We furnish small hotels and period houses, and customers ask for a desk for letters and household papers that can be shut at once.
We need a cylinder bureau: a chest of drawers that carries a desk under a rounded lid.

1. Volume is 24 a year, made to order. Works cost is to be at most 6,000 euros each, with at most 3,000 euros of special tooling in all.
2. Shut, it must stand within 1,250 mm wide, 680 mm deep and 1,350 mm high, with everything that sticks out.
3. Mass is at most 120 kg empty. Drawers may be taken out for carrying.
4. Open, it gives a writing surface at least 900 mm wide, with 400 mm of depth in front of the pigeonholes.
5. Someone may lean on the front edge of that surface with 250 N. With the drawers shut, the desk must not tip.
6. One person opens or shuts the desk in one movement, with at most 45 N at the lid. The lid must stay open and must not fall on hands.
7. A4 papers in a stack 15 mm high stay on the writing surface when the desk is shut.
8. Pigeonholes take C6 envelopes (114 x 162 mm) upright. Small drawers take pens 150 mm long.
9. Three large drawers each hold flat things 850 x 450 mm, 100 mm high, up to 10 kg, and open with at most 50 N.
10. A further shallow drawer holds A4 paper and can be used while the desk is open. It and the three large drawers must lock.
11. The floor stays clear to 180 mm under the case, for cleaning.
12. It stands in heated rooms at 35 to 65 % relative humidity. Drawers must not jam in the damp season.
13. It must suit the dark brown, fine-grained polished furniture already in the rooms.

# The design

**What the sizes force**

A drawer 850 mm wide inside rules out two pedestals with a knee space, since beside one such drawer less than 400 mm of the 1,250 mm limit is left. So the three large drawers are stacked at full width, and the desk sits on them. The heights add up from the floor: legs 207, base 25, bottom rail 11, three drawer spaces of 162, two rails of 23 and a 25 mm waist band. That puts the writing surface at 800 mm.

The case is 1,106 mm wide with an opening of 1,006. The 50 mm left at each side hides the lid's mechanism.

**A rigid lid and a board that comes forward**

A slatted lid could run in grooves and would need less depth. But an arc of 454 mm (radius 280 over 93°) takes some 23 slats of 20 mm, and a slatted lid cannot work as a lever. A rigid quarter-round lid is one pressing over one form, which suits the cost and tooling limits, and it can drive other parts. Open, it reaches 261 mm behind the axis, 0.93 of its radius, so it takes 541 of the case's 580 mm of depth.

With a fixed board, only 240 mm would lie in front of the pigeonholes. A bigger lid does not cure this. Keys, back and clearances take 42 mm of the 680, which leaves a radius of 330. Pigeonholes of the height chosen here can then start at most 57 mm behind the axis, to stay inside the lid's end rails. With 10 mm of trim in front of the lid, that gives 330 + 57 + 10 = 397 mm, short of 400. So the board slides out by 201 mm and gives 441 mm.

A board with its own pull would need a second movement, so the lid drives it.

**Lid, links and springs**

The lid is 15 mm of laminated plies with a walnut face. Two walnut end rails stiffen it. It hangs by its rear part only, on 3 mm steel sector plates that turn on 10 mm brass pivots. Hung this way, it needs no slot in the side walls of the writing space.

Each plate has a tail below the pivot, with its pin at a radius of 185 mm. The tail swings forward as the lid goes back, and a 137 mm link pulls a steel arm fixed to the board. The arm's pin lies 129 mm below the board's top, so the link never leans more than 24° (55 mm of height in 137). Plate and link run side by side in a 20 mm hollow between inner cheek and case side. The steel is laser cut, because cast quadrants would need patterns out of the tooling money.

The lid is estimated at 6.1 kg and 7.9 Nm when shut. Two springs of 1.6 mm wire, stretched from 100 to 181 mm at 0.73 N/mm, pull 59 N each on a lever of 57 mm. Together they give 6.7 Nm. The remaining 1.2 Nm is less than the board's estimated friction of 2 to 3 Nm, so the lid should stay where it is let go over most of its way.

The lid turns 65°. There its knobs pass about 2 mm below the shallow drawer's front, so that drawer should work with the desk open.

**Leaning on the board**

The drawn-out edge lies 218 mm in front of the waist rail. The arms hold the board's rear down in slots of the inner cheeks, 321 mm behind the rail's front edge. So 250 N at the edge needs 250 x 218 / 321 = 170 N of hold-down, and the rail carries 420 N.

The rail is beech, 90 x 33 mm. Taken as free at its ends over 1,006 mm, it sags 2.8 mm, and the drawer below has 3 mm of room before it swells. At the lock mortise, where 82 mm of width is left, the stress is about 7 MPa.

**Pigeonholes and papers**

The upright bays are 174 mm high and 125 deep for C6 envelopes. Two banks beside them hold four small drawers. The whole gallery stands 22 mm above the board, so papers pass under it to its back, with 340 mm of depth.

**Wood that moves**

Walnut suits the rooms. A solid side 567 mm deep would swell by several millimetres against frames fixed across it, and would cost more. So sides, top, board and inner cheeks are walnut-faced plywood, with solid walnut over the edges that show. Hidden panels are plain plywood. The web frames between drawers hold 4 mm dust panels; 18 mm boards there would add about 9 kg.

The four locked drawers have walnut fronts, cherry sides and backs, and lap dovetails. The large ones have 3 mm of room above, for sides that grow by about 2. The shallow drawer is wide and short, so it runs astride a middle guide to keep it from skewing.

**Keys as pulls**

All four locks are bought, and the key's bit catches behind the lock's cap. The key therefore pulls the drawer, and no handles are needed. Maple escutcheons guard the keyholes.

**A tie to the wall**

The desk holds itself down with 245 Nm, and three loads of 10 kg add 79, but drawing the large drawers out by 500 mm takes away 249. The 75 Nm left are overcome by about 146 N on a lower front, 514 mm before the feet. So a steel bracket ties the top to the wall. With 500 N on that front it must hold 257 - 75 = 182 Nm, which is 146 N at its wall screws, 1,244 mm up. They sit 25 mm above its foot, so its 40 x 3 mm section bends at about 61 MPa.

**How a small shop makes it**

- Panels are cut on a CNC router, from one face where possible. Inside corners are round, and housings for plywood take the thickest sheet.
- Rails, strips and mouldings come off the moulder in one section each.
- Curved cheeks and end rails are laminated round forms.
- Legs are routed. Each has a horn that runs 175 mm up through the base into a housing of the side, so a push at the foot is not left to a short dowel.
- Knobs and pivots are turned from brass.
- Locks, keys, screws, washers, screw eyes, dowels, buffers and slide tape are bought.

**Order of assembly**

1. Glue the legs into the base, and add the bottom rail and runners.
2. Glue trim to the sides, then join them with rails, frames, shelf and top.
3. Lower this carcase onto horns and dowels, and add the mouldings.
4. Build bed, gallery, inner cheeks, lid, linkage and springs as one unit, and slide it in from behind.
5. Slide the board in from the front, and screw the arms to it from above.
6. Screw on the back, stick the slide tape to runners and rails, then fit the drawers and keys.
7. In the room, screw the bracket to the top and to the wall.

**Check against the brief**

The model that follows does not yet have the out-stops, the new runners for the large drawers, the strip under the gallery's back and the lower box for the top large drawer that are called for below. They hold up its release.

1. Cost and tooling: not costed; both have to be worked out against the 6,000 and 3,000 euros before release. Faced plywood, one lid pressing, laser-cut steel and the absence of handles serve them.
2. Size: met, at 1,120 wide, 611 deep with keys in, and 1,259 high with the wall bracket.
3. Mass: estimated at 100 kg; to be weighed.
4. Writing surface: met, 1,004 wide and 441 deep.
5. Leaning: tipping is met by estimate. 250 N x 0.222 m = 56 Nm, against about 980 N x 0.25 m = 245 Nm. The rail holds by the working above. Arms, slots and nosing joint are to be tested.
6. Lid: to be tested. Estimates are 13 N to lift when waxed and 36 N on dry wood, and 21 to 32 N to shut. Above about 50° the lid runs on gently to its buffers.
7. Papers: room is met, with 22 mm of height and 340 of depth. As it slides in, the board could carry the lowest sheets through the 2 mm gap under the gallery's back, so a flexible strip must be added to close it, and this is to be tested.
8. Pigeonholes and pens: met. The small drawers are 241 mm wide inside.
9. Large drawers: size met, with 980 x 524 mm inside and 112 mm of height in the shallowest box. The bottoms are to be tested under 10 kg. On dry wood the pull would be missed, at 65 to 95 N, and wax, which brings it to an estimated 41 N, wears off. So 0.25 mm polyethylene tape lies on the runners and rails where the drawer sides slide, and the sides are planed underneath by its thickness. A loaded drawer weighs 166 N, so friction must stay under 0.30. Taken at 0.2 to 0.25 on the tape, it gives 33 to 41 N, to be tested. Past about 300 mm a loaded drawer hangs by its rear end, and takes more than 50 N unless a hand bears its front. There the need is missed: the large drawers must get runners that carry them when drawn out, and these are still to be designed.
10. Shallow drawer: size met, 241 mm deep inside, for A4 laid crosswise. It passes 2 mm over the open lid's knobs, but only about 1 mm when it droops within its 1.5 mm of play, so its use with the desk open is to be tested. All four locks enter their mortises by 6 mm or more.
11. Floor: met, 207 mm.
12. Damp: room is provided, but not enough over the top large drawer while someone leans on the board; to be tested through a season once that is mended.
13. Appearance: met by the walnut.

**What I accept, and what I do not**

- At 800 mm the writing surface is high for an ordinary chair, and the drawers leave knee room only under the drawn-out board. The buyer has yet to be asked whether that will do.
- In a damp season the top large drawer may rub while someone leans on the board: 2 mm of swelling and 2.8 of sag exceed its 3 mm of room. I do not accept this. Its box must become at least 2 mm lower, and its bolt's reach be set anew.
- Gaps of 2.5 mm over the large fronts and 4 mm under the shallow one are visible.
- Three keys serve four locks, any key fits any lock, and the lid has none.
- Drawers have no out-stops, so a loaded one can be drawn right out and fall. This need is missed: each locked drawer must get an out-stop that is released by hand for carrying. How it gets past the rail above, how it is fitted once the drawer is in the case, and the travel that it allows are to be worked out.
- The bracket ties the desk to its place, and shows 40 mm above the top. Its wall screws must suit the wall, and a packing as thick as the skirting goes behind it. Until it is screwed to the wall, an estimated 140 to 280 N on a front tips the desk with all three large drawers loaded and drawn well out, so one is opened at a time.

design.py (build123d, millimetres) builds the pieces and their assembly, and ends with product, the parts list, where each made piece names the folder of its shop programs. Its other words: bodies: what moves as one, the first standing still; joins: how the copies of a body hold; joints: a tree, each at 0 in the pose drawn; stops: copies that meet at the end of a range; loops: pins that close a linkage; springs: their two ends; order: each copy with the way it comes from, and how far; show: about six seconds of the product at work; carries: the load of its use; yearly: how many are made in a year; spec: the ratings, loads, sizes and flows of such a product. Part 1 of 2:

FILE: design.py
"""Cylinder bureau in walnut. Lifting the lid draws the writing board out."""
from math import ceil, cos, radians, sin, sqrt, tan

from build123d import *


# Case. The front is at y = 0; names that end in _X count from the middle.
OUT_X, OPEN_X = 553, 503
DEPTH = 580
LEG_H, LEG_TOP, LEG_FOOT = 207, 46, 22
HORN_L, HORN_T = 175, LEG_TOP / 2  # each leg runs on up through the base, in a housing of the side
BAND, BAND_OUT, BAND_ROUND = 25, 7, 2  # mouldings; base and top are as thick as they are high
STRIP_W, STRIP_ROUND = OUT_X - OPEN_X, 3
STRIP_T, STRIP_LIP, STRIP_EASE = 25, 13, 6
PANEL_T, THIN_T, BACK_T, DUST_T = 18, 12, 6, 4  # plywood
HOUSING, BACK_LAP, BACK_RISE = 6, 12, 16
DRAWER_H, RAIL_T, LOW_RAIL_T = 162, 23, 11
RAIL_W, RAIL_STEP, FRONT_LIP, BACK_RAIL_W, RUN, GUIDE, GROOVE = 60, 11, 10, 40, 25, 12, 8
CASE_Z, TOP_Z = LEG_H + BAND, 1194
LEVELS = [CASE_Z + LOW_RAIL_T + k * (DRAWER_H + RAIL_T) for k in (2, 1, 0)]  # the long drawers run on these
WAIST_Z = LEVELS[0] + DRAWER_H
DESK_Z = WAIST_Z + BAND
BED_Z = DESK_Z - PANEL_T
FRAME_T = RAIL_T + RAIL_STEP
IN_X = OUT_X - PANEL_T
HOUSED_X = IN_X + HOUSING
BACK_Y = DEPTH - BACK_T
LEG_X, LEG_YS = OUT_X - STRIP_W / 2, (STRIP_W / 2, BACK_Y - STRIP_W / 2)
HORN_W, HORN_YS = 2 * (HOUSED_X - LEG_X), (LEG_YS[0] + HORN_T / 2, LEG_YS[1] - HORN_T / 2)
WAIST_W, KICKER_T = 90, 15  # the waist rail hangs as far below the bed as the kickers
WAIST_T = PANEL_T + KICKER_T

# Fits, and the corners that cutters of 6 and 10 leave
FIT, SLIDE, GAP = 0.2, 0.5, 0.8
ROOM = 1.5  # where wood swells or sags, or many pieces set the gap
SWELL = 3  # over a long drawer, whose sides grow by 2 in a damp season
CORNER, BIG_CORNER, RELIEF = 3.5, 5.5, 3.2
OVER = 8  # an open cut runs this far past the edge
PILOT = 0.7  # of a wood screw's diameter
DOWEL_D, DOWEL_L = 8, 30

# Lid. Its angles count from the front, over the top to the rear.
LID_R, CHEEK_R, LID_X = 280, 283, OPEN_X - 1
LID_T, LID_FROM, LID_TO, LIPPING_T = 15, 1, 94, 4
SWING = 65  # the open lid's knobs stay below the top drawer
PIVOT_Y, PIVOT_Z = CHEEK_R, DESK_Z + 1
KNOB_X, KNOB_ANGLE, KNOB = 260, 7, (25, 14, 12)  # diameter
KNOB_THREAD, KNOB_PITCH, KNOB_WASHER = 4, 0.7, (4.3, 12, 1)  # M4 with thread lock, on an ISO 7093 washer
KNOB_HOLE = (10.5, 12)  # how deep it is tapped and drilled
RIM_IN, RIM_OUT, END_RAIL_W = 235, 256, 20
SECTOR_FROM, SECTOR_TO = 68, 104  # the lid hangs by its rear part, so that the desk's side walls have no slot
LID_SCREWS, SECTOR_SCREWS = (10, 48, 86), (72.5, 81.5, 90.5, 99.5)
RIM_MID, END_RAIL_X, CROWN_Z = (RIM_IN + RIM_OUT) / 2, LID_X - END_RAIL_W, PIVOT_Z + CHEEK_R

# Linkage, in the hollow between inner cheek and side. The arms reach down from the board, so that the links lie within 24 degrees of level.
STEEL_T, TAIL_R, TAIL_ANGLE, LINK_L, LINK_W, SPOKE = 3, 185, 232, 137, 20, 24
ARM_W, ARM_DROP, ARM_REACH, ARM_BEND, ARM_SCREW = 40, 129, 85, 3, 12
PIVOT_D, RIVET_D, RIVET_SHOULDER, PLAY = 10, 6, 8, 0.05
FLANGE_D, FLANGE_SCREW, SPIGOT, HEAD_D, HEAD_T, UPSET_D = 44, 16, 8, 14, 2.5, 9
WASHER_T, BUFFER_T = 1.6, 3
INNER_X = OPEN_X + THIN_T
SECTOR_X = LID_X + END_RAIL_W
LINK_X = SECTOR_X + STEEL_T + WASHER_T + 2 * FIT
PIN_Z = DESK_Z - ARM_DROP  # of the arms' rivets
ARM_SCREWS = [(k * ARM_SCREW - ARM_REACH, s * ARM_SCREW) for k in (1, 3.5) for s in (-1, 1)]

# Two springs pull on the sectors' ears, and carry most of the lid's weight
EAR_R, EAR_ANGLE, EAR_W, EAR_HOLE = 60, 335, 12, 5
ANCHOR_R, ANCHOR_ANGLE, ANCHOR_L, ANCHOR_W = 225, 30, 50, 24
EYE_D, EYE_WIRE, EYE_SHANK, EYE_THREAD = 8, 3, 16, 11  # screw eye 3 x 16
SPRING_D, SPRING_WIRE, SPRING_COILS, SPRING_FREE = 14, 1.6, 48, 100
SPRING_X = SECTOR_X + STEEL_T / 2
EYE_RISE = EYE_SHANK - EYE_THREAD + EYE_WIRE + EYE_D / 2

# Writing board and gallery
BOARD_X, NOSING_Y = OPEN_X - GAP, FRONT_LIP - ROOM
BOARD_PLAY = 1  # over the arms, which hold the board's rear edge down in the inner cheeks' slots
BOARD_END, BOARD_LIPPING, TONGUE, LEATHER, LEATHER_T, LEATHER_CORNER = 568, 12, 8, (-440, 440, 55, 400), 1, 10
BED_Y = FRONT_LIP + WAIST_W + ROOM
GALLERY_Y, GALLERY_D, GALLERY_T, BAY_H, FASCIA_H = 233, 125, 9, 52, 45
PAPER_ROOM = 22  # papers on the board pass under the gallery, as far as its back
GALLERY_HOUSING, SHOULDER, DIVIDERS = 4, 16, (-240, -120, 0, 120, 240)
GALLERY_ZS = [DESK_Z + PAPER_ROOM + k * (BAY_H + GALLERY_T) for k in range(4)]  # undersides of its boards
GALLERY_H = 3 * BAY_H + 4 * GALLERY_T
GALLERY_BACK_H = GALLERY_H + PAPER_ROOM - 2 * BOARD_PLAY
BAY_W = OPEN_X - DIVIDERS[-1] - GALLERY_T / 2
BAY_X = OPEN_X - BAY_W / 2
SMALL_END_T, SMALL_SIDE_T, SMALL_LAP, SMALL_FLOOR, SMALL_KNOB = 12, 8, 4, 6, (16, 18, 10)
SMALL_X, SMALL_H = BAY_W / 2 - GAP, BAY_H - ROOM

# Drawers, each from the underside of its sides
DRAWER_X, FRONT_ROUND = OPEN_X - GAP, 1.5
FRONT_T, REAR_T, WALL_T, FLOOR_T, FLOOR_Z, FLOOR_GROOVE = 20, 16, 12, 6, 15, 5
TAIL_L, TAIL_SLOPE, TAIL_PITCH, PIN_W, SOCKET_R, TAIL_ROOT = 12, 8, 30, 10, 6, 2  # lap dovetails
DRAWER_END, BEARER_W, BEARER_T, BEARER_SEAT, GUIDE_STRIP_W = 560, 50, 8, 10, 20
TOP_GUIDE_W = IN_X - OPEN_X
GUIDE_PLAY = 1  # on the top drawer's middle guide, which swells toward its strips
SHELF_Z = CROWN_Z + PANEL_T
LONG = (DRAWER_H - RAIL_STEP - SWELL, DRAWER_END)  # height and length of the box
UPPER = (LONG[0] - KICKER_T, DRAWER_END)  # under the waist rail
SHALLOW = (TOP_Z - SHELF_Z - ROOM, DRAWER_END - PIVOT_Y)
LONG_FACE, SHALLOW_FACE = (GAP, DRAWER_H - SWELL + SLIDE), (1 - PANEL_T, SHALLOW[0])  # lower and upper edge of the front
TAPE_W, TAPE_T = 19, 0.25  # under the long drawers' sides

# Locks
BACKSET, TOP_BACKSET, KEY_TURNS = 60, 45, (45, -25, 12)
LOCK_W, LOCK_T, LOCK_PLATE, LOCK_FOOT, BOLT_W, BOLT_T, BOLT_L, THROW = 60, 9, 2, 20, 22, 4, 28, 9
BOLT_DEPTH = THROW + 2
KEYHOLE_W, KEYHOLE_H, KEYHOLE_DROP, SHIELD_T = 8, 20, 6, 3
SHIELD = [(0, 17, 2), (-10, 13, 2), (-9, -7, 18), (0, -17, 2), (9, -7, 18), (10, 13, 2)]


def polar(r, angle):
    """A place (y, z) from the lid's axis."""
    return -r * cos(radians(angle)), r * sin(radians(angle))


def pin_y(swing):
    """How far the arms' rivets lie behind the lid's axis."""
    y, z = polar(TAIL_R, TAIL_ANGLE + swing)
    return y + sqrt(LINK_L**2 - (PIN_Z - PIVOT_Z - z) ** 2)


def band(middle, width):
    return middle - width / 2, middle + width / 2


def ply(thickness):
    """The width of a groove that takes the thickest sheet of EN 315."""
    return ceil(10.3 * thickness + 2) / 10


def notches(x, y):
    """Both front corners, outside x and before y."""
    return [(s * x, s * (OUT_X + OVER), -OVER, y) for s in (-1, 1)]


def bolt_mortise(front):
    return [(*band(0, BOLT_W + 8), *band(front + FRONT_T + LOCK_T / 2, BOLT_T + 4))]


TRAVEL = pin_y(0) - pin_y(SWING)
PIN_Y = PIVOT_Y + pin_y(0)
TAIL, EAR, EYE = [Vector(0, PIVOT_Y, PIVOT_Z) + Vector(0, *polar(*place))
                  for place in ((TAIL_R, TAIL_ANGLE), (EAR_R, EAR_ANGLE), (ANCHOR_R - EYE_RISE - EYE_D / 2, ANCHOR_ANGLE))]
PIN, SPRING_L = Vector(0, PIN_Y, PIN_Z), (EYE - EAR).length
BOTTOM_RUNNER_L = LEG_YS[1] - HORN_T - FIT - RAIL_W

# Housings, rebates and mortises, as (x0, x1, y0, y1) on the face of their piece
FRAME_HOUSINGS = [(STRIP_T - OVER, y, z - t, z + FIT) for y, z, t in (*[(DEPTH + OVER, z, FRAME_T) for z in LEVELS[:2]], (BED_Y + CORNER, BED_Z, WAIST_T))]
PANEL_HOUSINGS = [(y - OVER, DEPTH + OVER, z, z + ply(PANEL_T)) for y, z in ((BED_Y - OVER, BED_Z - PANEL_T), (PIVOT_Y + STRIP_T, CROWN_Z))]
HORN_HOUSINGS = [(*band(y, HORN_T + FIT), CASE_Z - OVER, LEG_H + HORN_L + CORNER) for y in HORN_YS]
SIDE_REBATE = [(BACK_Y, DEPTH + OVER, CASE_Z - OVER, TOP_Z + OVER)]
BACK_REBATE = [(*band(0, 2 * (OUT_X + OVER)), BACK_Y, DEPTH + OVER)]
STRIP_NOTCHES = notches(OPEN_X - FIT, STRIP_T)
CHEEK_HOUSINGS = [(s * (OPEN_X - FIT), s * (OPEN_X + ply(THIN_T)), BED_Y - OVER, DEPTH + OVER) for s in (-1, 1)]
CHEEK_WAYS = [(s * (OPEN_X - ROOM), s * (INNER_X + ROOM), 0, BED_Y + OVER) for s in (-1, 1)]
LINK_WAYS = [(s * (INNER_X - 1), s * (OUT_X + OVER), PIVOT_Y - EAR_R - SPOKE, PIN_Y + ARM_W / 2 + 2 * ROOM) for s in (-1, 1)]
BED_WINDOW = [(*band(0, 2 * (OPEN_X - 2 * RAIL_W)), BED_Y + RAIL_W, BACK_Y - 1.5 * RAIL_W)]
BOARD_REBATE = [(-OUT_X, OUT_X, -OVER, NOSING_Y)]
ARM_SEATS = [(s * (SECTOR_X - ARM_REACH - SLIDE), s * SECTOR_X, PIN_Y - ARM_W / 2 - FIT, BOARD_END + OVER) for s in (-1, 1)]
ARM_SLOT = [(PIN_Y - TRAVEL - ARM_W / 2 - CORNER - ROOM - PIVOT_Y, DEPTH, DESK_Z + BOARD_PLAY - OVER - PIVOT_Z, DESK_Z + BOARD_PLAY - PIVOT_Z)]
GALLERY_HOUSINGS = [(GALLERY_Y + SHOULDER / 2 - PIVOT_Y, GALLERY_Y + GALLERY_D + CORNER - PIVOT_Y, z - PIVOT_Z, z - PIVOT_Z + GALLERY_T + FIT) for z in GALLERY_ZS]
DIVIDER_HOUSINGS = [(*band(x, GALLERY_T + FIT), SHOULDER / 2, GALLERY_D + OVER) for x in DIVIDERS]
SHELF_HOUSINGS = [(*band(s * (BAY_H + GALLERY_T) / 2, GALLERY_T + FIT), SHOULDER / 2, GALLERY_D + OVER) for s in (-1, 1)]
FLOOR_WAY = [(-OUT_X, OUT_X, FLOOR_Z, FLOOR_Z + ply(FLOOR_T))]
BEARER_MORTISE = [(*band(0, BEARER_W + 2 * CORNER), FLOOR_Z - BEARER_T, FLOOR_Z + FIT)]
GUIDE_NOTCH = [(*band(0, TOP_GUIDE_W + 2 * BIG_CORNER), -OVER, FLOOR_Z + ROOM)]
SMALL_WAY = [(*band(0, BAY_W + OVER), SMALL_FLOOR, SMALL_FLOOR + ply(DUST_T))]
SMALL_REBATES = [(s * (SMALL_X - SMALL_SIDE_T), s * (SMALL_X + OVER), -OVER, SMALL_H + OVER) for s in (-1, 1)]

# Fixings
DOWEL_X, BASE_DOWELS, TOP_DOWELS = OUT_X - PANEL_T / 2, (96, 288, 480), (336, 432, 528)
BACK_SCREW_XS = (-450, 0, 450)
BRACKET, BRACKET_SCREWS, BRACKET_HOLE = 40, [(s * 12, -28) for s in (-1, 1)], 25  # the wall's screws sit this high
BACK_SCREW_ZS = (CASE_Z - 9, *[z - FRAME_T / 2 for z in LEVELS[:2]], BED_Z - PANEL_T / 2, TOP_Z + 9)
SIDE_SCREW_ZS = band(BED_Z - PANEL_T / 2, 60)  # astride the bed, so that the back holds the desk unit home
BACK_SCREWS = [*[(x, z) for x in BACK_SCREW_XS for z in BACK_SCREW_ZS], *[(s * (IN_X + BACK_LAP / 2), z) for s in (-1, 1) for z in SIDE_SCREW_ZS]]


def shape(points):
    """An outline through points (x, y) or (x, y, corner radius)."""
    with BuildSketch() as sketch:
        Polygon(*[p[:2] for p in points], align=None)
        for x, y, radius in (p for p in points if len(p) == 3):
            fillet(sketch.vertices().sort_by_distance((x, y, 0))[0], radius)
    return sketch.sketch


def oblong(x0, x1, y0, y1):
    return shape([(x0, y0), (x1, y0), (x1, y1), (x0, y1)])


def patches(rects, corner=CORNER):
    """Rectangles with routed corners."""
    with BuildSketch() as sketch:
        for x0, x1, y0, y1 in rects:
            with Locations(((x0 + x1) / 2, (y0 + y1) / 2)):
                RectangleRounded(abs(x1 - x0), y1 - y0, min(corner, (y1 - y0 - FIT) / 2))
    return sketch.sketch


def arc_band(inner, outer, start, end):
    """A ring round the lid's axis, between two of its angles."""
    with BuildSketch() as sketch:
        Circle(outer)
        Circle(inner, mode=Mode.SUBTRACT)
        add(shape([(0, 0), *[polar(2 * outer, a) for a in (start, (start + end) / 2, end)]]), mode=Mode.INTERSECT)
    return sketch.sketch


def slab(sketch, thickness):
    extrude(sketch, thickness, dir=(0, 0, 1))


def sink(sketch, depth):
    extrude(sketch, depth, dir=(0, 0, 1), mode=Mode.SUBTRACT)


def holes(points, d, depth, out=(0, 0, 1), countersink=0):
    with Locations(*[Plane(p, z_dir=out) for p in points]):
        if countersink:
            CounterSinkHole(d / 2, countersink / 2, depth, 90)
        else:
            Hole(d / 2, depth)


def back_pilots(y, z):
    holes([(x, y, z) for x in BACK_SCREW_XS], PILOT * 3, 20, (0, 1, 0))


def moulded(section, length):
    """A length along x of a section (y, z)."""
    with BuildPart() as stick:
        extrude(Plane.YZ * shape(section), length / 2, both=True)
    return stick.part


def turned(profile):
    """A solid from a profile (radius, z)."""
    with BuildPart() as round_part:
        revolve(Plane.XZ * shape(profile), Axis.Z)
    return round_part.part


def plain(x, y, thickness):
    with BuildPart() as panel:
        Box(x, y, thickness, align=(Align.CENTER, Align.CENTER, Align.MIN))
    return panel.part


# ---- Case

def make_side(hand):
    """Inner face at z = 0. Hand is 1 on the right, -1 on the left."""
    r, neck = CHEEK_R - STRIP_LIP, PIVOT_Y + STRIP_T
    outline = shape([(STRIP_LIP, CASE_Z), (DEPTH, CASE_Z), (DEPTH, TOP_Z), (PIVOT_Y + STRIP_LIP, TOP_Z), (PIVOT_Y + STRIP_LIP, CROWN_Z),
                     (neck, CROWN_Z, CORNER), (neck, PIVOT_Z + r, CORNER), (STRIP_LIP, PIVOT_Z + r, r)])
    with BuildPart() as side:
        slab(outline, hand * PANEL_T)
        sink(patches(FRAME_HOUSINGS + PANEL_HOUSINGS + HORN_HOUSINGS), hand * HOUSING)
        sink(patches(SIDE_REBATE), hand * BACK_LAP)
        for z, ys in ((CASE_Z, BASE_DOWELS), (TOP_Z, TOP_DOWELS)):
            holes([(y, z, hand * PANEL_T / 2) for y in ys], DOWEL_D, DOWEL_L / 2 + 1, (0, 1, 0))
        holes([(BACK_Y, z, hand * BACK_LAP / 2) for z in SIDE_SCREW_ZS], PILOT * 3, 20, (1, 0, 0))
    return side.part


def strip_rebates(length):
    """One takes the side, and one clears the round corners of the notches."""
    run = band(0, length + 2 * OVER)
    return [((*run, -PANEL_T, OVER), STRIP_T - STRIP_LIP), ((*run, -STRIP_W - OVER, STRIP_EASE - STRIP_W), STRIP_EASE)]


def make_strip(length):
    """Its face is at z = 0 and its outer edge at y = 0."""
    with BuildPart() as strip:
        slab(oblong(*band(0, length), -STRIP_W, 0), STRIP_T)
        fillet(strip.edges().filter_by(Axis.X).group_by(Axis.Z)[0].sort_by(Axis.Y)[-1], STRIP_ROUND)
        for rebate, depth in strip_rebates(length):
            sink(Pos(0, 0, STRIP_T) * patches([rebate]), -depth)
    return strip.part


def make_corner_strip():
    return make_strip(PIVOT_Z - STRIP_T - CASE_Z)


def make_upper_strip():
    return make_strip(TOP_Z - CROWN_Z)


def quarter(outer, inner, straight, *corner):
    """A quarter ring with a straight at each end."""
    return shape([(-outer, -straight, *corner), (-inner, -straight, *corner), (-inner, inner, inner),
                  (straight, inner, *corner), (straight, outer, *corner), (-outer, outer, outer)])


def cheek_lip():
    """It covers the side's edge, and its end fills the side's routed notch."""
    return quarter(CHEEK_R, CHEEK_R - STRIP_LIP, STRIP_T, CORNER)


def make_cheek():
    with BuildSketch() as rebate:
        Rectangle(2 * DEPTH, 2 * DEPTH)
        add(cheek_lip(), mode=Mode.SUBTRACT)
    with BuildPart() as cheek:
        slab(quarter(CHEEK_R, CHEEK_R - STRIP_T, STRIP_T), -STRIP_W)
        fillet(cheek.edges().filter_by(GeomType.CIRCLE).group_by(Axis.Z)[-1].sort_by(SortBy.RADIUS)[-1], STRIP_ROUND)
        sink(rebate.sketch, -PANEL_T)
    return cheek.part


def leg_mortises():
    with BuildSketch() as mortises:
        with Locations(*[(s * LEG_X, y) for s in (-1, 1) for y in HORN_YS]):
            Rectangle(HORN_W + FIT, HORN_T + FIT)
            with GridLocations(HORN_W - RELIEF - 1, HORN_T - RELIEF - 1, 2, 2):
                Circle(RELIEF)  # room for the horn's corners
    return mortises.sketch


def make_base():
    with BuildPart() as base:
        slab(oblong(-OUT_X, OUT_X, 0, DEPTH), -BAND)
        sink(leg_mortises(), -BAND)
        sink(patches(BACK_REBATE), -BACK_RISE)
        holes([(s * DOWEL_X, y) for s in (-1, 1) for y in BASE_DOWELS], DOWEL_D, DOWEL_L / 2)
        back_pilots(BACK_Y, BACK_SCREW_ZS[0] - CASE_Z)
    return base.part


def make_top():
    with BuildPart() as top:
        slab(oblong(-OUT_X, OUT_X, PIVOT_Y, DEPTH), BAND)
        sink(patches(BACK_REBATE), BACK_RISE)
        sink(patches(bolt_mortise(PIVOT_Y)), BOLT_DEPTH)
        holes([(x, DEPTH + y) for x, y in BRACKET_SCREWS], PILOT * 3.5, BAND)  # right through, from the same face
        holes([(s * DOWEL_X, y) for s in (-1, 1) for y in TOP_DOWELS], DOWEL_D, DOWEL_L / 2)
        back_pilots(BACK_Y, BACK_SCREW_ZS[-1] - TOP_Z)
    return top.part


def make_leg():
    with BuildPart() as leg:
        for z, width in ((0, LEG_TOP), (-LEG_H, LEG_FOOT)):
            with BuildSketch(Plane.XY.offset(z)):
                Rectangle(width, width)
        loft()
        slab(oblong(*band(0, HORN_W), 0, HORN_T), HORN_L)
    return leg.part


def make_moulding(length, mitres=1):
    """Mitred at its +x end, or at both."""
    with BuildPart() as moulding:
        plan = shape([(-length / 2, 0), (length / 2, 0), (length / 2 + BAND_OUT, BAND_OUT), (-length / 2 - (mitres - 1) * BAND_OUT, BAND_OUT)])
        extrude(plan, BAND / 2, both=True)
        fillet(moulding.edges().filter_by(Axis.X).group_by(Axis.Y)[-1], BAND_ROUND)
    return moulding.part


def make_front_moulding():
    return make_moulding(2 * OUT_X, 2)

def make_side_moulding():
    return make_moulding(DEPTH)


def make_top_moulding():
    return make_moulding(DEPTH - PIVOT_Y)


def make_waist_return():
    return make_moulding(STRIP_W)


def dust_groove(edge, way):
    """The groove in a web frame's inner edge, from top to bottom."""
    low, high = band(-FRAME_T / 2, ply(DUST_T))
    return [(edge, high), (edge + way * GROOVE, high), (edge + way * GROOVE, low), (edge, low)]


RAIL_SECTION = [(0, 0), (RAIL_W, 0), *dust_groove(RAIL_W, -1), (RAIL_W, -FRAME_T), (FRONT_LIP, -FRAME_T), (FRONT_LIP, -RAIL_T), (0, -RAIL_T)]
GUIDE_SECTION = [(GUIDE, GUIDE), (0, GUIDE), (0, 0), (-RUN, 0)]


def make_drawer_rail():
    with BuildPart() as rail:
        add(moulded(RAIL_SECTION, 2 * HOUSED_X))
        sink(patches(STRIP_NOTCHES, BIG_CORNER), -FRAME_T)
        sink(Pos(0, 0, -FRAME_T) * patches(bolt_mortise(0)), BOLT_DEPTH)
    return rail.part


def make_waist_rail():
    """It ties the sides together behind the first drawer's lip, and carries the drawn-out board."""
    with BuildPart() as rail:
        slab(oblong(-HOUSED_X, HOUSED_X, FRONT_LIP, FRONT_LIP + WAIST_W), -WAIST_T)
        sink(patches(CHEEK_WAYS), -HOUSING - ROOM)
        sink(patches(STRIP_NOTCHES, BIG_CORNER), -WAIST_T)
        sink(patches(bolt_mortise(0)), -WAIST_T)
    return rail.part

def make_runner():
    """The sector's tail swings through the channel outside its guide."""
    reach, wall = HOUSED_X - OPEN_X, IN_X - OPEN_X
    channel = [(reach, 0), (wall, 0), (wall, -GUIDE), (GUIDE, -GUIDE)]
    return moulded([*channel, *GUIDE_SECTION, *dust_groove(-RUN, 1), (-RUN, -FRAME_T), (reach, -FRAME_T)], BACK_Y - RAIL_W - BACK_RAIL_W)


def make_back_rail():
    with BuildPart() as rail:
        add(moulded([(0, 0), (-BACK_RAIL_W, 0), *dust_groove(-BACK_RAIL_W, 1), (-BACK_RAIL_W, -FRAME_T), (0, -FRAME_T)], 2 * HOUSED_X))
        back_pilots(0, -FRAME_T / 2)
    return rail.part


def make_dust_panel():
    return plain(2 * (OPEN_X - RUN + GROOVE - SLIDE), BACK_Y - RAIL_W - BACK_RAIL_W + 2 * (GROOVE - SLIDE), DUST_T)


def make_bottom_rail():
    return plain(2 * OPEN_X - FIT, RAIL_W, LOW_RAIL_T)


def make_bottom_runner():
    reach = IN_X - OPEN_X
    return moulded([(reach, 0), (GUIDE, 0), *GUIDE_SECTION, (-RUN, -LOW_RAIL_T), (reach, -LOW_RAIL_T)], BOTTOM_RUNNER_L)


def shelf_notches():
    return Pos(0, PIVOT_Y) * patches(STRIP_NOTCHES, BIG_CORNER)


def make_shelf():
    with BuildPart() as shelf:
        slab(oblong(-HOUSED_X, HOUSED_X, PIVOT_Y + FRONT_T, BACK_Y), -PANEL_T)
        sink(shelf_notches(), -PANEL_T)
    return shelf.part


def make_top_guide():
    return plain(BACK_Y - PIVOT_Y - STRIP_T, TOP_GUIDE_W, GUIDE)


def make_back():
    with BuildPart() as back:
        slab(oblong(*band(0, 2 * (IN_X + BACK_LAP - FIT)), CASE_Z - BACK_RISE, TOP_Z + BACK_RISE - FIT), BACK_T)
        holes(BACK_SCREWS, 3.4, BACK_T, (0, 0, -1), 6)
    return back.part


def make_bracket():
    """Its foot lies on the top, at z = 0, and its leg stands against the wall, at y = 0."""
    section = [(0, 0, ARM_BEND + STEEL_T), (0, BRACKET), (-STEEL_T, BRACKET), (-STEEL_T, STEEL_T, ARM_BEND), (-BRACKET, STEEL_T), (-BRACKET, 0)]
    with BuildPart() as bracket:
        add(moulded(section, BRACKET))
        fillet([edge for edge in bracket.edges() if abs(edge.length - STEEL_T) < PLAY], BIG_CORNER)
        holes([(x, y, STEEL_T) for x, y in BRACKET_SCREWS], 4, STEEL_T, countersink=7)
        holes([(x, -STEEL_T, BRACKET_HOLE) for x, _ in BRACKET_SCREWS], 5.5, STEEL_T, (0, -1, 0))
    return bracket.part


# ---- Lid and linkage

def radial(angle, x=0):
    """On the lid's axis, with z pointing out at that angle."""
    return Pos(x, PIVOT_Y, PIVOT_Z) * Rot(90 - angle, 0, 0)


def make_lid():
    inner = LID_R - LID_T
    with BuildPart() as lid:
        extrude(Plane.YZ * arc_band(inner, LID_R, LID_FROM, LID_TO), LID_X, both=True)
        way = Vector(0, *polar(1, KNOB_ANGLE))
        holes([way * inner + (s * KNOB_X, 0, 0) for s in (-1, 1)], 4.5, LID_T + 1, way)
        for angle in LID_SCREWS:
            way = Vector(0, *polar(1, angle))
            holes([way * inner + (s * (LID_X - END_RAIL_W / 2), 0, 0) for s in (-1, 1)], PILOT * 3.5, LID_T - 4, way)
    return lid.part


def make_lid_lipping():
    return moulded([(0, 0), (-LIPPING_T, 0, FRONT_ROUND), (-LIPPING_T, -LID_T, FRONT_ROUND), (0, -LID_T)], 2 * LID_X)


def sector_holes(d, depth):
    holes([polar(RIM_MID, a) for a in SECTOR_SCREWS], d, depth)


def make_end_rail():
    with BuildPart() as rail:
        slab(arc_band(RIM_IN, LID_R - LID_T, LID_FROM, SECTOR_TO), END_RAIL_W)
        sector_holes(PILOT * 3.5, END_RAIL_W)
        for angle in LID_SCREWS:
            way = Vector(polar(1, angle))
            holes([way * RIM_IN + (0, 0, END_RAIL_W / 2)], 4, LID_R - RIM_IN, -way, 7)
    return rail.part


def make_sector_block():
    """It reaches from the end rail to the sector, over the inner cheek, and meets the buffers."""
    with BuildPart() as block:
        slab(arc_band(RIM_IN, RIM_OUT, SECTOR_FROM, SECTOR_TO), END_RAIL_W)
        sector_holes(4, END_RAIL_W)
    return block.part


def sector_outline():
    tail, ear = Vector(polar(TAIL_R, TAIL_ANGLE)), Vector(polar(EAR_R, EAR_ANGLE))
    with BuildSketch() as sector:
        add(arc_band(RIM_IN, RIM_OUT, SECTOR_FROM, SECTOR_TO))
        add(shape([(0, 0), polar(RIM_OUT, SECTOR_TO), polar(RIM_OUT, SECTOR_FROM), polar(SPOKE - 4, SECTOR_FROM - 90)]))
        window = offset(sector.sketch, RIM_IN - RIM_OUT, mode=Mode.PRIVATE)
        add(window, mode=Mode.SUBTRACT)
        Circle(SPOKE)
        for tip, width in ((tail, SPOKE), (ear, EAR_W)):
            SlotCenterPoint(tip / 2, tip, width)
        fillet([v for v in sector.vertices() if min((Vector(v) - tip).length for tip in (tail, ear)) > SPOKE], 4)
    return sector.sketch


def make_sector():
    with BuildPart() as sector:
        slab(sector_outline(), STEEL_T)
        holes([(0, 0)], PIVOT_D, STEEL_T)
        holes([polar(TAIL_R, TAIL_ANGLE)], RIVET_D, STEEL_T)
        holes([polar(EAR_R, EAR_ANGLE)], EAR_HOLE, STEEL_T)
        sector_holes(4, STEEL_T)
    return sector.part


def link_outline():
    with BuildSketch() as link:
        SlotCenterPoint((LINK_L / 2, 0), (LINK_L, 0), LINK_W)
    return link.sketch


def make_link():
    with BuildPart() as link:
        slab(link_outline(), STEEL_T)
        holes([(0, 0), (LINK_L, 0)], RIVET_SHOULDER, STEEL_T)
    return link.part


def make_arm():
    """Its flange is let into the board's top, at z = 0, and its leg hangs outside x = 0."""
    foot = -ARM_DROP - LINK_W / 2
    section = shape([(-ARM_REACH, 0), (STEEL_T, 0, ARM_BEND + STEEL_T), (STEEL_T, foot), (0, foot), (0, -STEEL_T, ARM_BEND), (-ARM_REACH, -STEEL_T)])
    with BuildPart() as arm:
        extrude(Plane.XZ * section, ARM_W / 2, both=True)
        fillet([edge for edge in arm.edges() if abs(edge.length - STEEL_T) < PLAY], BIG_CORNER)
        holes(ARM_SCREWS, 4, STEEL_T, countersink=7)
        holes([(0, 0, -ARM_DROP)], RIVET_D, STEEL_T, (1, 0, 0))
    return arm.part


def rivet_profile(*end):
    """Head, shoulder and shank, with the shoulder's end at z = 0."""
    shoulder, under = (RIVET_SHOULDER - PLAY) / 2, SECTOR_X - LINK_X - FIT
    return [(0, under - HEAD_T), (HEAD_D / 2, under - HEAD_T, 1), (HEAD_D / 2, under), (shoulder, under), (shoulder, 0), ((RIVET_D - PLAY) / 2, 0), *end]


def make_rivet():
    return turned(rivet_profile(((RIVET_D - PLAY) / 2, STEEL_T), (UPSET_D / 2, STEEL_T), (UPSET_D / 2, STEEL_T + HEAD_T), (0, STEEL_T + HEAD_T)))


def pivot_profile():
    """The journal ends so near the side that the sector can't come off it."""
    collar, end, journal = SECTOR_X - SLIDE - INNER_X, IN_X - ROOM - INNER_X, (PIVOT_D - PLAY) / 2
    return [(0, -SPIGOT), (journal - 0.5, -SPIGOT), (journal, 0.5 - SPIGOT), (journal, 0), (FLANGE_D / 2, 0), (FLANGE_D / 2, STEEL_T), (PIVOT_D, STEEL_T),
            (PIVOT_D, collar), (journal, collar), (journal, end - 1), (journal - 1, end), (0, end)]


def make_pivot():
    with BuildPart() as pivot:
        add(turned(pivot_profile()))
        holes([(0, s * FLANGE_SCREW, STEEL_T) for s in (-1, 1)], 3.4, STEEL_T, countersink=6)
    return pivot.part


def make_anchor():
    with BuildPart() as anchor:
        Box(ANCHOR_L, 2 * (SPRING_X - INNER_X), ANCHOR_W, align=(Align.CENTER, Align.CENTER, Align.MAX))
        holes([(0, 0)], PILOT * EYE_WIRE, EYE_SHANK)
    return anchor.part


def make_spring():
    return make_washer(SPRING_D - 2 * SPRING_WIRE, SPRING_D, SPRING_L)


def knob_profile(d, height, stem):
    rim = height - d / 5
    return [(0, 0), (stem / 2, 0), (stem / 2, rim - 1, d / 10), (d / 2, rim), (d / 2, height - 1.5, 2), (d / 4, height, d / 2), (0, height)]


def make_knob(size=KNOB):
    with BuildPart() as knob:
        add(turned(knob_profile(*size)))
        for d, depth in zip((KNOB_THREAD, KNOB_THREAD - KNOB_PITCH), KNOB_HOLE):
            holes([(0, 0)], d, depth)
    return knob.part


# ---- Writing board and gallery

def make_bed():
    with BuildPart() as bed:
        slab(oblong(FIT - HOUSED_X, HOUSED_X - FIT, BED_Y, BACK_Y), -PANEL_T)
        sink(patches(CHEEK_HOUSINGS), -HOUSING)
        sink(patches(LINK_WAYS + BED_WINDOW, BIG_CORNER), -PANEL_T)
        back_pilots(BACK_Y, -PANEL_T / 2)
    return bed.part


def make_kicker():
    return plain(BACK_Y - BED_Y, RUN, KICKER_T)


def board_strip(x0, x1):
    with BuildPart() as strip:
        slab(oblong(x0, x1, NOSING_Y - TONGUE, BOARD_END), -PANEL_T)
        sink(patches(BOARD_REBATE), -PANEL_T / 2)
        sink(patches(ARM_SEATS), -STEEL_T)
    return strip.part


def make_board():
    with BuildPart() as board:
        add(board_strip(*band(0, 2 * (BOARD_X - BOARD_LIPPING))))
        sink(patches([LEATHER], LEATHER_CORNER), -LEATHER_T)
        holes([(s * (SECTOR_X + x), PIN_Y + y) for s in (-1, 1) for x, y in ARM_SCREWS], PILOT * 3.5, PANEL_T - 2)
    return board.part


def make_board_lipping():
    return board_strip(BOARD_X - BOARD_LIPPING, BOARD_X)


def make_nosing():
    rear, low, high = NOSING_Y, -ply(PANEL_T), -PANEL_T / 2
    groove = [(rear, low), (rear - TONGUE - FIT, low), (rear - TONGUE - FIT, high), (rear, high)]
    return moulded([(rear, 0), (-BAND_OUT, 0, BAND_ROUND), (-BAND_OUT, -BAND, BAND_ROUND), (rear, -BAND), *groove], 2 * BOARD_X)


def leather_outline():
    return offset(patches([LEATHER], LEATHER_CORNER), -FIT, mode=Mode.PRIVATE)


def make_leather():
    with BuildPart() as leather:
        slab(leather_outline(), LEATHER_T)
    return leather.part


def make_inner_cheek(hand):
    """Inner face at z = 0, from the lid's axis. Its front runs in under the cheek; its step and its heel carry the lid's buffers; its rear end lies flush with the bed's."""
    floor, rear, rim, wall = BED_Z - HOUSING - PIVOT_Z, BACK_Y - PIVOT_Y, RIM_IN - 2, CHEEK_R - STRIP_T - 1
    step, heel = [[tuple((Rot(0, 0, -a) * Pos(-r, s * BUFFER_T)).position)[:2] for r in (0, end)]
                  for a, s, end in ((SECTOR_FROM, -1, DEPTH), (SECTOR_TO + SWING, 1, RIM_OUT))]
    with BuildSketch() as outline:
        Circle(wall)
        add(shape([*step, (-DEPTH, DEPTH), (-DEPTH, 0)]), mode=Mode.INTERSECT)
        Circle(rim)
        add(shape([(-wall, 0), (-wall, floor), (rear, floor), (rear, heel[1][1]), *heel[::-1]]))
        add(oblong(-LID_R, LID_R, -LID_R, floor), mode=Mode.SUBTRACT)
        fillet([v for v in outline.vertices() if abs(Vector(v).length - rim) < FIT and v.Y > OVER], CORNER)
        add(patches(ARM_SLOT), mode=Mode.SUBTRACT)
    with BuildPart() as cheek:
        slab(outline.sketch, hand * THIN_T)
        sink(patches(GALLERY_HOUSINGS), hand * GALLERY_HOUSING)
        holes([(0, 0)], PIVOT_D, THIN_T)
        holes([(0, s * FLANGE_SCREW) for s in (-1, 1)], PILOT * 3, THIN_T)
    return cheek.part


def make_shouldered(span, housings=()):
    """A gallery board that fits a span, with a shouldered tongue at each end. In the inner cheeks only its front 70 are glued, and it swells rearward."""
    with BuildPart() as board:
        slab(oblong(*band(0, span + 2 * GALLERY_HOUSING), 0, GALLERY_D), -GALLERY_T)
        sink(patches(notches(span / 2, SHOULDER)), -GALLERY_T)
        if housings:
            sink(patches(housings), -GALLERY_HOUSING)
    return board.part


def make_gallery_board():
    return make_shouldered(2 * OPEN_X, DIVIDER_HOUSINGS)


def make_divider():
    return make_shouldered(GALLERY_H - 2 * GALLERY_T)


def make_bank_divider():
    return make_shouldered(GALLERY_H - 2 * GALLERY_T, SHELF_HOUSINGS)


def make_gallery_shelf():
    return make_shouldered(BAY_W)


def make_gallery_back():
    return plain(2 * OPEN_X - FIT, GALLERY_BACK_H, DUST_T)  # it reaches down to the board, so that nothing gets behind it


def make_fascia():
    return plain(2 * (END_RAIL_X - 2), FASCIA_H, GALLERY_T)  # it closes the space between gallery and open lid


def make_small_back():
    with BuildPart() as back:
        slab(oblong(-SMALL_X, SMALL_X, 0, SMALL_H), SMALL_END_T)
        sink(patches(SMALL_REBATES), SMALL_END_T - SMALL_LAP)
        sink(patches(SMALL_WAY), SMALL_SIDE_T / 2)
    return back.part


def make_small_front():
    with BuildPart() as front:
        add(make_small_back())
        holes([(0, SMALL_H / 2)], 4.5, SMALL_END_T)
    return front.part


def make_small_side():
    with BuildPart() as side:
        slab(oblong(*band(0, GALLERY_D - 2 * SMALL_LAP), 0, SMALL_H), SMALL_SIDE_T)
        sink(patches(SMALL_WAY), SMALL_SIDE_T / 2)
    return side.part


def make_small_bottom():
    return plain(2 * (SMALL_X - FIT) - SMALL_SIDE_T, GALLERY_D - 2 * (SMALL_END_T + FIT) + SMALL_SIDE_T, DUST_T)


# ---- Drawers

def tails(height):
    """The middles of the dovetails, and their width at the tip."""
    count = round(height / TAIL_PITCH)
    return [(k + 0.5) * height / count for k in range(count)], height / count - PIN_W


SOCKET_X = DRAWER_X - WALL_T + FLOOR_GROOVE  # the tails lie outside this; a shoulder hides the sockets' round ends


def sockets(height):
    """The dovetails' sockets, at their floor."""
    middles, width = tails(height)
    return patches([(s * (SOCKET_X - SOCKET_R), s * (DRAWER_X + 2 * OVER), *band(y, width + FIT)) for s in (-1, 1) for y in middles], SOCKET_R)


def drawer_end(box, thickness, low, high):
    """A front or back with its sockets and groove; inner face at z = 0."""
    with BuildPart() as end:
        slab(oblong(-DRAWER_X, DRAWER_X, low, high), thickness)
        extrude(Pos(0, 0, TAIL_L) * sockets(box[0]), -TAIL_L, taper=TAIL_SLOPE, mode=Mode.SUBTRACT)
        mouths = [edge for edge in end.edges().group_by(Axis.Z)[0] if SOCKET_X - SOCKET_R < abs(edge.center().X) < DRAWER_X - FIT]
        fillet(mouths, TAIL_ROOT)  # the pins fill the tails' round roots
        sink(patches(FLOOR_WAY), FLOOR_GROOVE)
        if box != SHALLOW:
            sink(patches(BEARER_MORTISE), BEARER_SEAT)
    return end.part


def key_z(box, backset):
    return box[0] - backset


def lock_screws(backset):
    return [(s * (LOCK_W / 2 - 4.5), y) for s in (-1, 1) for y in (backset - 12, 8 - LOCK_FOOT)]


def keyhole():
    with BuildSketch() as sketch:
        SlotOverall(KEYHOLE_H, KEYHOLE_W, rotation=90)
    return sketch.sketch


def shield_recess():
    return offset(shape(SHIELD), FIT / 2, mode=Mode.PRIVATE)

def drawer_front(box, backset, low, high):
    y = key_z(box, backset)
    with BuildPart() as front:
        add(drawer_end(box, FRONT_T, low, high))
        fillet(front.edges().group_by(Axis.Z)[-1], FRONT_ROUND)
        sink(Pos(0, y - KEYHOLE_DROP) * keyhole(), FRONT_T)
        sink(Pos(0, y - KEYHOLE_DROP, FRONT_T) * shield_recess(), -SHIELD_T)
        holes([(u, y + v) for u, v in lock_screws(backset)], PILOT * 3, 15)
    return front.part


def front_rebate(box):
    """The lip over it closes against the rail."""
    return patches([(-OUT_X, OUT_X, box[0], DRAWER_H + OVER)])


def make_drawer_front(box=LONG, backset=BACKSET):
    with BuildPart() as front:
        add(drawer_front(box, backset, *LONG_FACE))
        sink(front_rebate(box), FRONT_T - FRONT_LIP)
    return front.part


def make_top_front():
    return drawer_front(SHALLOW, TOP_BACKSET, *SHALLOW_FACE)  # it hangs before the shelf, which stops it


def make_drawer_back(box=LONG):
    return drawer_end(box, REAR_T, GAP, box[0])  # it rides clear of the rails


def make_top_back():
    with BuildPart() as back:
        add(make_drawer_back(SHALLOW))
        sink(patches(GUIDE_NOTCH, BIG_CORNER), REAR_T)
    return back.part


def inside(box):
    return box[1] - FRONT_T - REAR_T


def shoulders(box):
    return [(s * inside(box) / 2, s * (inside(box) / 2 + TAIL_L + OVER), -OVER, box[0] + OVER) for s in (-1, 1)]


def make_drawer_side(box=LONG):
    (middles, width), root = tails(box[0]), inside(box) / 2
    low = 0 if box == SHALLOW else TAPE_T  # planed by the slide tape's thickness
    neck = width / 2 - TAIL_L * tan(radians(TAIL_SLOPE))
    tail = [(root, -neck, TAIL_ROOT), (root + TAIL_L, -width / 2), (root + TAIL_L, width / 2), (root, neck, TAIL_ROOT)]
    with BuildSketch() as outline:
        add(shape([(0, low), (root, low), *[(x, middle + y, *corner) for middle in middles for x, y, *corner in tail], (root, box[0]), (0, box[0])]))
        mirror(about=Plane.YZ)
    with BuildPart() as side:
        slab(outline.sketch, WALL_T)
        sink(patches(shoulders(box) + FLOOR_WAY), FLOOR_GROOVE)
    return side.part


def make_drawer_bottom(box=LONG):
    return plain(2 * (SOCKET_X - FIT), inside(box) + 2 * (FLOOR_GROOVE - FIT), FLOOR_T)


def make_bearer():
    return plain(inside(LONG) + 2 * (BEARER_SEAT - FIT), BEARER_W, BEARER_T)


def make_guide_strip():
    return plain(inside(SHALLOW) - FIT, GUIDE_STRIP_W, GUIDE)  # two under the top drawer run astride the middle guide

def make_escutcheon():
    with BuildPart() as escutcheon:
        slab(shape(SHIELD), -SHIELD_T)
        sink(keyhole(), -SHIELD_T)
    return escutcheon.part


# ---- Bought parts

def make_lock(backset):
    with BuildPart() as lock:
        slab(patches([(*band(0, LOCK_W), -LOCK_FOOT, backset)], 2), -LOCK_PLATE)
        slab(oblong(*band(0, LOCK_W - 18), -LOCK_FOOT, backset), -LOCK_T)
        sink(Pos(0, 0, (BOLT_T + FIT - LOCK_T) / 2) * oblong(*band(0, BOLT_W + FIT), backset - BOLT_L, backset), -BOLT_T - FIT)
        holes([(0, 0, -LOCK_T / 2)], 24, LOCK_T / 2 - LOCK_PLATE)  # the bit's room
        holes([(0, 0)], 5.2, LOCK_T - 1)
        sink(oblong(-1.2, 1.2, -11.5, 0), -LOCK_PLATE)
        holes([(*p, -LOCK_PLATE) for p in lock_screws(backset)], 3.4, LOCK_PLATE, (0, 0, -1), 6)
    return lock.part


def make_bolt():
    with BuildPart() as bolt:
        with Locations((0, -BOLT_L / 2, -LOCK_T / 2)):
            Box(BOLT_W, BOLT_L, BOLT_T)
        chamfer(bolt.edges().group_by(Axis.Y)[-1], 0.5)
    return bolt.part


def make_key():
    neck = FRONT_T + 6
    with BuildPart() as key:
        add(turned([(0, 1.2 - LOCK_T), (2.5, 1.2 - LOCK_T), (2.5, neck - 4), (4, neck - 2, 1.5), (1.5, neck + 1.5), (0, neck + 1.5)]))
        slab(Pos(0, 0, -LOCK_PLATE - FIT) * oblong(-1, 1, -11, 0), 2 * (LOCK_PLATE + FIT) - LOCK_T)
        with Locations(Pos(0, 0, neck + 12) * Rot(0, 90, 0)):
            Torus(11, 2)
    return key.part


def make_wood_screw(d, length):
    return turned([(0, 0), (d, 0), (d / 2, -d / 2), (d / 2, 1.2 * d - length), (0.1, -length), (0, -length)])


def make_pan_screw(d, length, head, high, point=0.5):
    return turned([(0, high), (head / 2, high, high / 2), (head / 2, 0), (d / 2, 0), (d / 2, point - length), (max(d / 2 - point, 0.35), -length), (0, -length)])


def make_dowel():
    with BuildPart() as dowel:
        Cylinder(DOWEL_D / 2, DOWEL_L)
        chamfer(dowel.edges().filter_by(GeomType.CIRCLE), 1)
    return dowel.part


def make_washer(bore, d, thickness):
    return turned([(bore / 2, 0), (d / 2, 0), (d / 2, thickness), (bore / 2, thickness)])


def make_screw_eye():
    with BuildPart() as eye:
        add(turned([(0, EYE_RISE - EYE_D / 2 - EYE_WIRE / 2), (EYE_WIRE / 2, EYE_RISE - EYE_D / 2 - EYE_WIRE / 2),
                    (EYE_WIRE / 2, 1.6 * EYE_WIRE - EYE_THREAD), (0.15, -EYE_THREAD), (0, -EYE_THREAD)]))
        with Locations(Pos(0, 0, EYE_RISE) * Rot(90, 0, 0)):
            Torus((EYE_D + EYE_WIRE) / 2, EYE_WIRE / 2 - PLAY)
    return eye.part


def make_buffer():
    return turned([(0, 0), (5, 0), (4.2, -BUFFER_T), (0, -BUFFER_T)])


def make_slide_tape():
    return plain(TAPE_W, RAIL_W + BOTTOM_RUNNER_L - 2, TAPE_T)  # along rail and runner


# ---- Places

def pair(place, at, axis):
    """A place on the right, and the same turned half round to the left."""
    centre = Plane(at, z_dir=axis).location
    return [place, centre * Rot(0, 0, 180) * centre.inverse() * place]


def along_y(x, y, z):
    """A moulded length each side, with its y pointing outward."""
    return pair(Pos(x, y, z) * Rot(0, 0, -90), (0, y, 0), (0, 0, 1))


def flipped(place, z):
    return pair(Pos(0, 0, z) * place, (0, 0, z), (0, 1, 0))


def upright(y, low, high):
    return flipped(Plane((OUT_X, y), x_dir=(0, 0, 1), z_dir=(0, 1, 0)).location, (low + high) / 2)


def both(x, y, z):
    """A place on the right, and turned half round on the left."""
    return pair(Pos(x, y, z), (0, y, 0), (0, 0, 1))


def outward(x, y, z):
    return [place * SIDEWAYS for place in both(x, y, z)]


def plates(x, thickness):
    """A flat piece each side of the lid's axis, from x outward."""
    return [Pos(face, PIVOT_Y, PIVOT_Z) * SIDEWAYS for face in (x, -x - thickness)]


def on_arc(place, middle):
    return pair(place, (0, PIVOT_Y, PIVOT_Z), (0, *polar(1, middle)))


FACING, SIDEWAYS = Rot(90, 0, 0), Plane.YZ.location
REARWARD = Rot(0, 0, 180) * FACING
DRAWERS = [(Pos(0, 0, LEVELS[0]), UPPER, TOP_BACKSET), *[(Pos(0, 0, z), LONG, BACKSET) for z in LEVELS[1:]], (Pos(0, PIVOT_Y, SHELF_Z), SHALLOW, TOP_BACKSET)]
LOCKS = [place * Pos(0, FRONT_T, key_z(box, backset)) * FACING for place, box, backset in DRAWERS]
KEYED = (1, 3, 4)  # the drawers with a key in them
SMALL = [Pos(s * BAY_X, GALLERY_Y, z + GALLERY_T) for s in (1, -1) for z in GALLERY_ZS[:2]]

if __name__ == "__main__":
    frame_y, gallery_z, gallery_top = (RAIL_W + BACK_Y - BACK_RAIL_W) / 2, GALLERY_ZS[0] + GALLERY_H / 2, GALLERY_ZS[0] + GALLERY_H
    waist, base, top = WAIST_Z + BAND / 2, LEG_H + BAND / 2, TOP_Z + BAND / 2
    arms, anchors = both(SECTOR_X, PIN_Y, DESK_Z), [radial(ANCHOR_ANGLE, s * SPRING_X) * Pos(0, 0, ANCHOR_R) * Rot(180, 0, 90) for s in (1, -1)]
    rivets = [place * Rot(180, 0, 0) for at in (TAIL, PIN) for place in outward(SECTOR_X + STEEL_T, at.Y, at.Z)]
    upper, *lower, shallow = [place for place, _, _ in DRAWERS]
    knobs = [radial(KNOB_ANGLE, s * KNOB_X) for s in (1, -1)]
    knob_seats = [place * Pos(0, 0, sqrt((LID_R - LID_T) ** 2 - (KNOB_WASHER[1] / 2) ** 2)) * Rot(180, 0, 0) for place in knobs]
    small_knobs = [place * Pos(0, 0, SMALL_H / 2) * FACING for place in SMALL]
    standing = Pos(0, GALLERY_Y, gallery_z) * Rot(0, 90, 0)
    assembly = Compound(children=[
        Pos(IN_X, 0, 0) * SIDEWAYS * make_side(1),  # Right side-1
        Pos(-IN_X, 0, 0) * SIDEWAYS * make_side(-1),  # Left side-1
        *[place * make_corner_strip() for place in upright(0, CASE_Z, PIVOT_Z - STRIP_T)],  # Corner strip
        *[place * make_cheek() for place in on_arc(Pos(OUT_X, PIVOT_Y, PIVOT_Z) * SIDEWAYS, 45)],  # Cheek
        *[place * make_upper_strip() for place in upright(PIVOT_Y, CROWN_Z, TOP_Z)],  # Upper strip
        Pos(0, 0, CASE_Z) * make_base(),  # Base-1
        Pos(0, 0, TOP_Z) * make_top(),  # Top-1
        *[Pos(s * LEG_X, y, LEG_H) * Rot(0, 0, turn) * make_leg() for s in (1, -1) for y, turn in zip(LEG_YS, (0, 180))],  # Leg
        *[Pos(s * DOWEL_X, y, z) * make_dowel() for z, ys in ((CASE_Z, BASE_DOWELS), (TOP_Z, TOP_DOWELS)) for s in (1, -1) for y in ys],  # Dowel
        *[Pos(0, y, z) * Rot(0, 0, 180) * make_front_moulding() for y, z in ((0, base), (PIVOT_Y, top))],  # Front moulding
        *[place * make_side_moulding() for z in (base, waist) for place in flipped(Pos(OUT_X, DEPTH / 2) * Rot(0, 0, -90), z)],  # Side moulding
        *[place * make_top_moulding() for place in flipped(Pos(OUT_X, (PIVOT_Y + DEPTH) / 2) * Rot(0, 0, -90), top)],  # Top moulding
        *[place * make_waist_return() for place in flipped(Pos(LEG_X, 0) * Rot(180, 0, 0), waist)],  # Waist return
        Pos(0, 0, BED_Z) * make_waist_rail(),  # Waist rail-1
        *[Pos(0, 0, z) * make_drawer_rail() for z in LEVELS[:2]],  # Drawer rail
        *[place * make_runner() for z in LEVELS[:2] for place in along_y(OPEN_X, frame_y, z)],  # Runner
        *[Pos(0, BACK_Y, z) * make_back_rail() for z in LEVELS[:2]],  # Back rail
        *[Pos(0, frame_y, z - (FRAME_T + ply(DUST_T)) / 2) * make_dust_panel() for z in LEVELS[:2]],  # Dust panel
        Pos(0, RAIL_W / 2, CASE_Z) * make_bottom_rail(),  # Bottom rail-1
        *[place * make_bottom_runner() for place in along_y(OPEN_X, RAIL_W + BOTTOM_RUNNER_L / 2, LEVELS[2])],  # Bottom runner
        Pos(0, 0, SHELF_Z) * make_shelf(),  # Shelf-1
        *[Pos(s * (OPEN_X + IN_X) / 2, (PIVOT_Y + STRIP_T + BACK_Y) / 2, SHELF_Z) * Rot(0, 0, 90) * make_top_guide() for s in (1, -1, 0)],  # Top guide
        Pos(0, DEPTH, 0) * FACING * make_back(),  # Back-1
        *[Pos(x, DEPTH, z) * REARWARD * make_wood_screw(3, 25) for x, z in BACK_SCREWS],  # Back screw
        Pos(0, DEPTH, TOP_Z + BAND) * make_bracket(),  # Wall bracket-1
        *[Pos(x, DEPTH + y, TOP_Z + BAND + STEEL_T) * make_wood_screw(3.5, 15) for x, y in BRACKET_SCREWS],  # Bracket screw
        *[place * make_slide_tape() for z in LEVELS for place in both(OPEN_X - SLIDE - TAPE_W / 2, (RAIL_W + BOTTOM_RUNNER_L) / 2, z)],  # Slide tape
        Pos(0, PIVOT_Y, PIVOT_Z) * make_lid(),  # Lid-1
        radial(LID_FROM) * Pos(0, 0, LID_R) * make_lid_lipping(),  # Lid lipping-1
        *[place * make_end_rail() for place in plates(END_RAIL_X, END_RAIL_W)],  # End rail
        *[radial(a, s * (LID_X - END_RAIL_W / 2)) * Pos(0, 0, RIM_IN) * Rot(180, 0, 0) * make_wood_screw(3.5, 40) for s in (1, -1) for a in LID_SCREWS],  # Lid screw
        *[place * Pos(0, 0, LID_R) * make_knob() for place in knobs],  # Knob
        *[place * make_washer(*KNOB_WASHER) for place in knob_seats],  # Knob washer
        *[place * Pos(0, 0, KNOB_WASHER[2]) * make_pan_screw(4, 25, 8, 3.1) for place in knob_seats],  # Knob screw
        *[place * make_sector_block() for place in plates(LID_X, END_RAIL_W)],  # Sector block
        *[place * make_sector() for place in plates(SECTOR_X, STEEL_T)],  # Sector
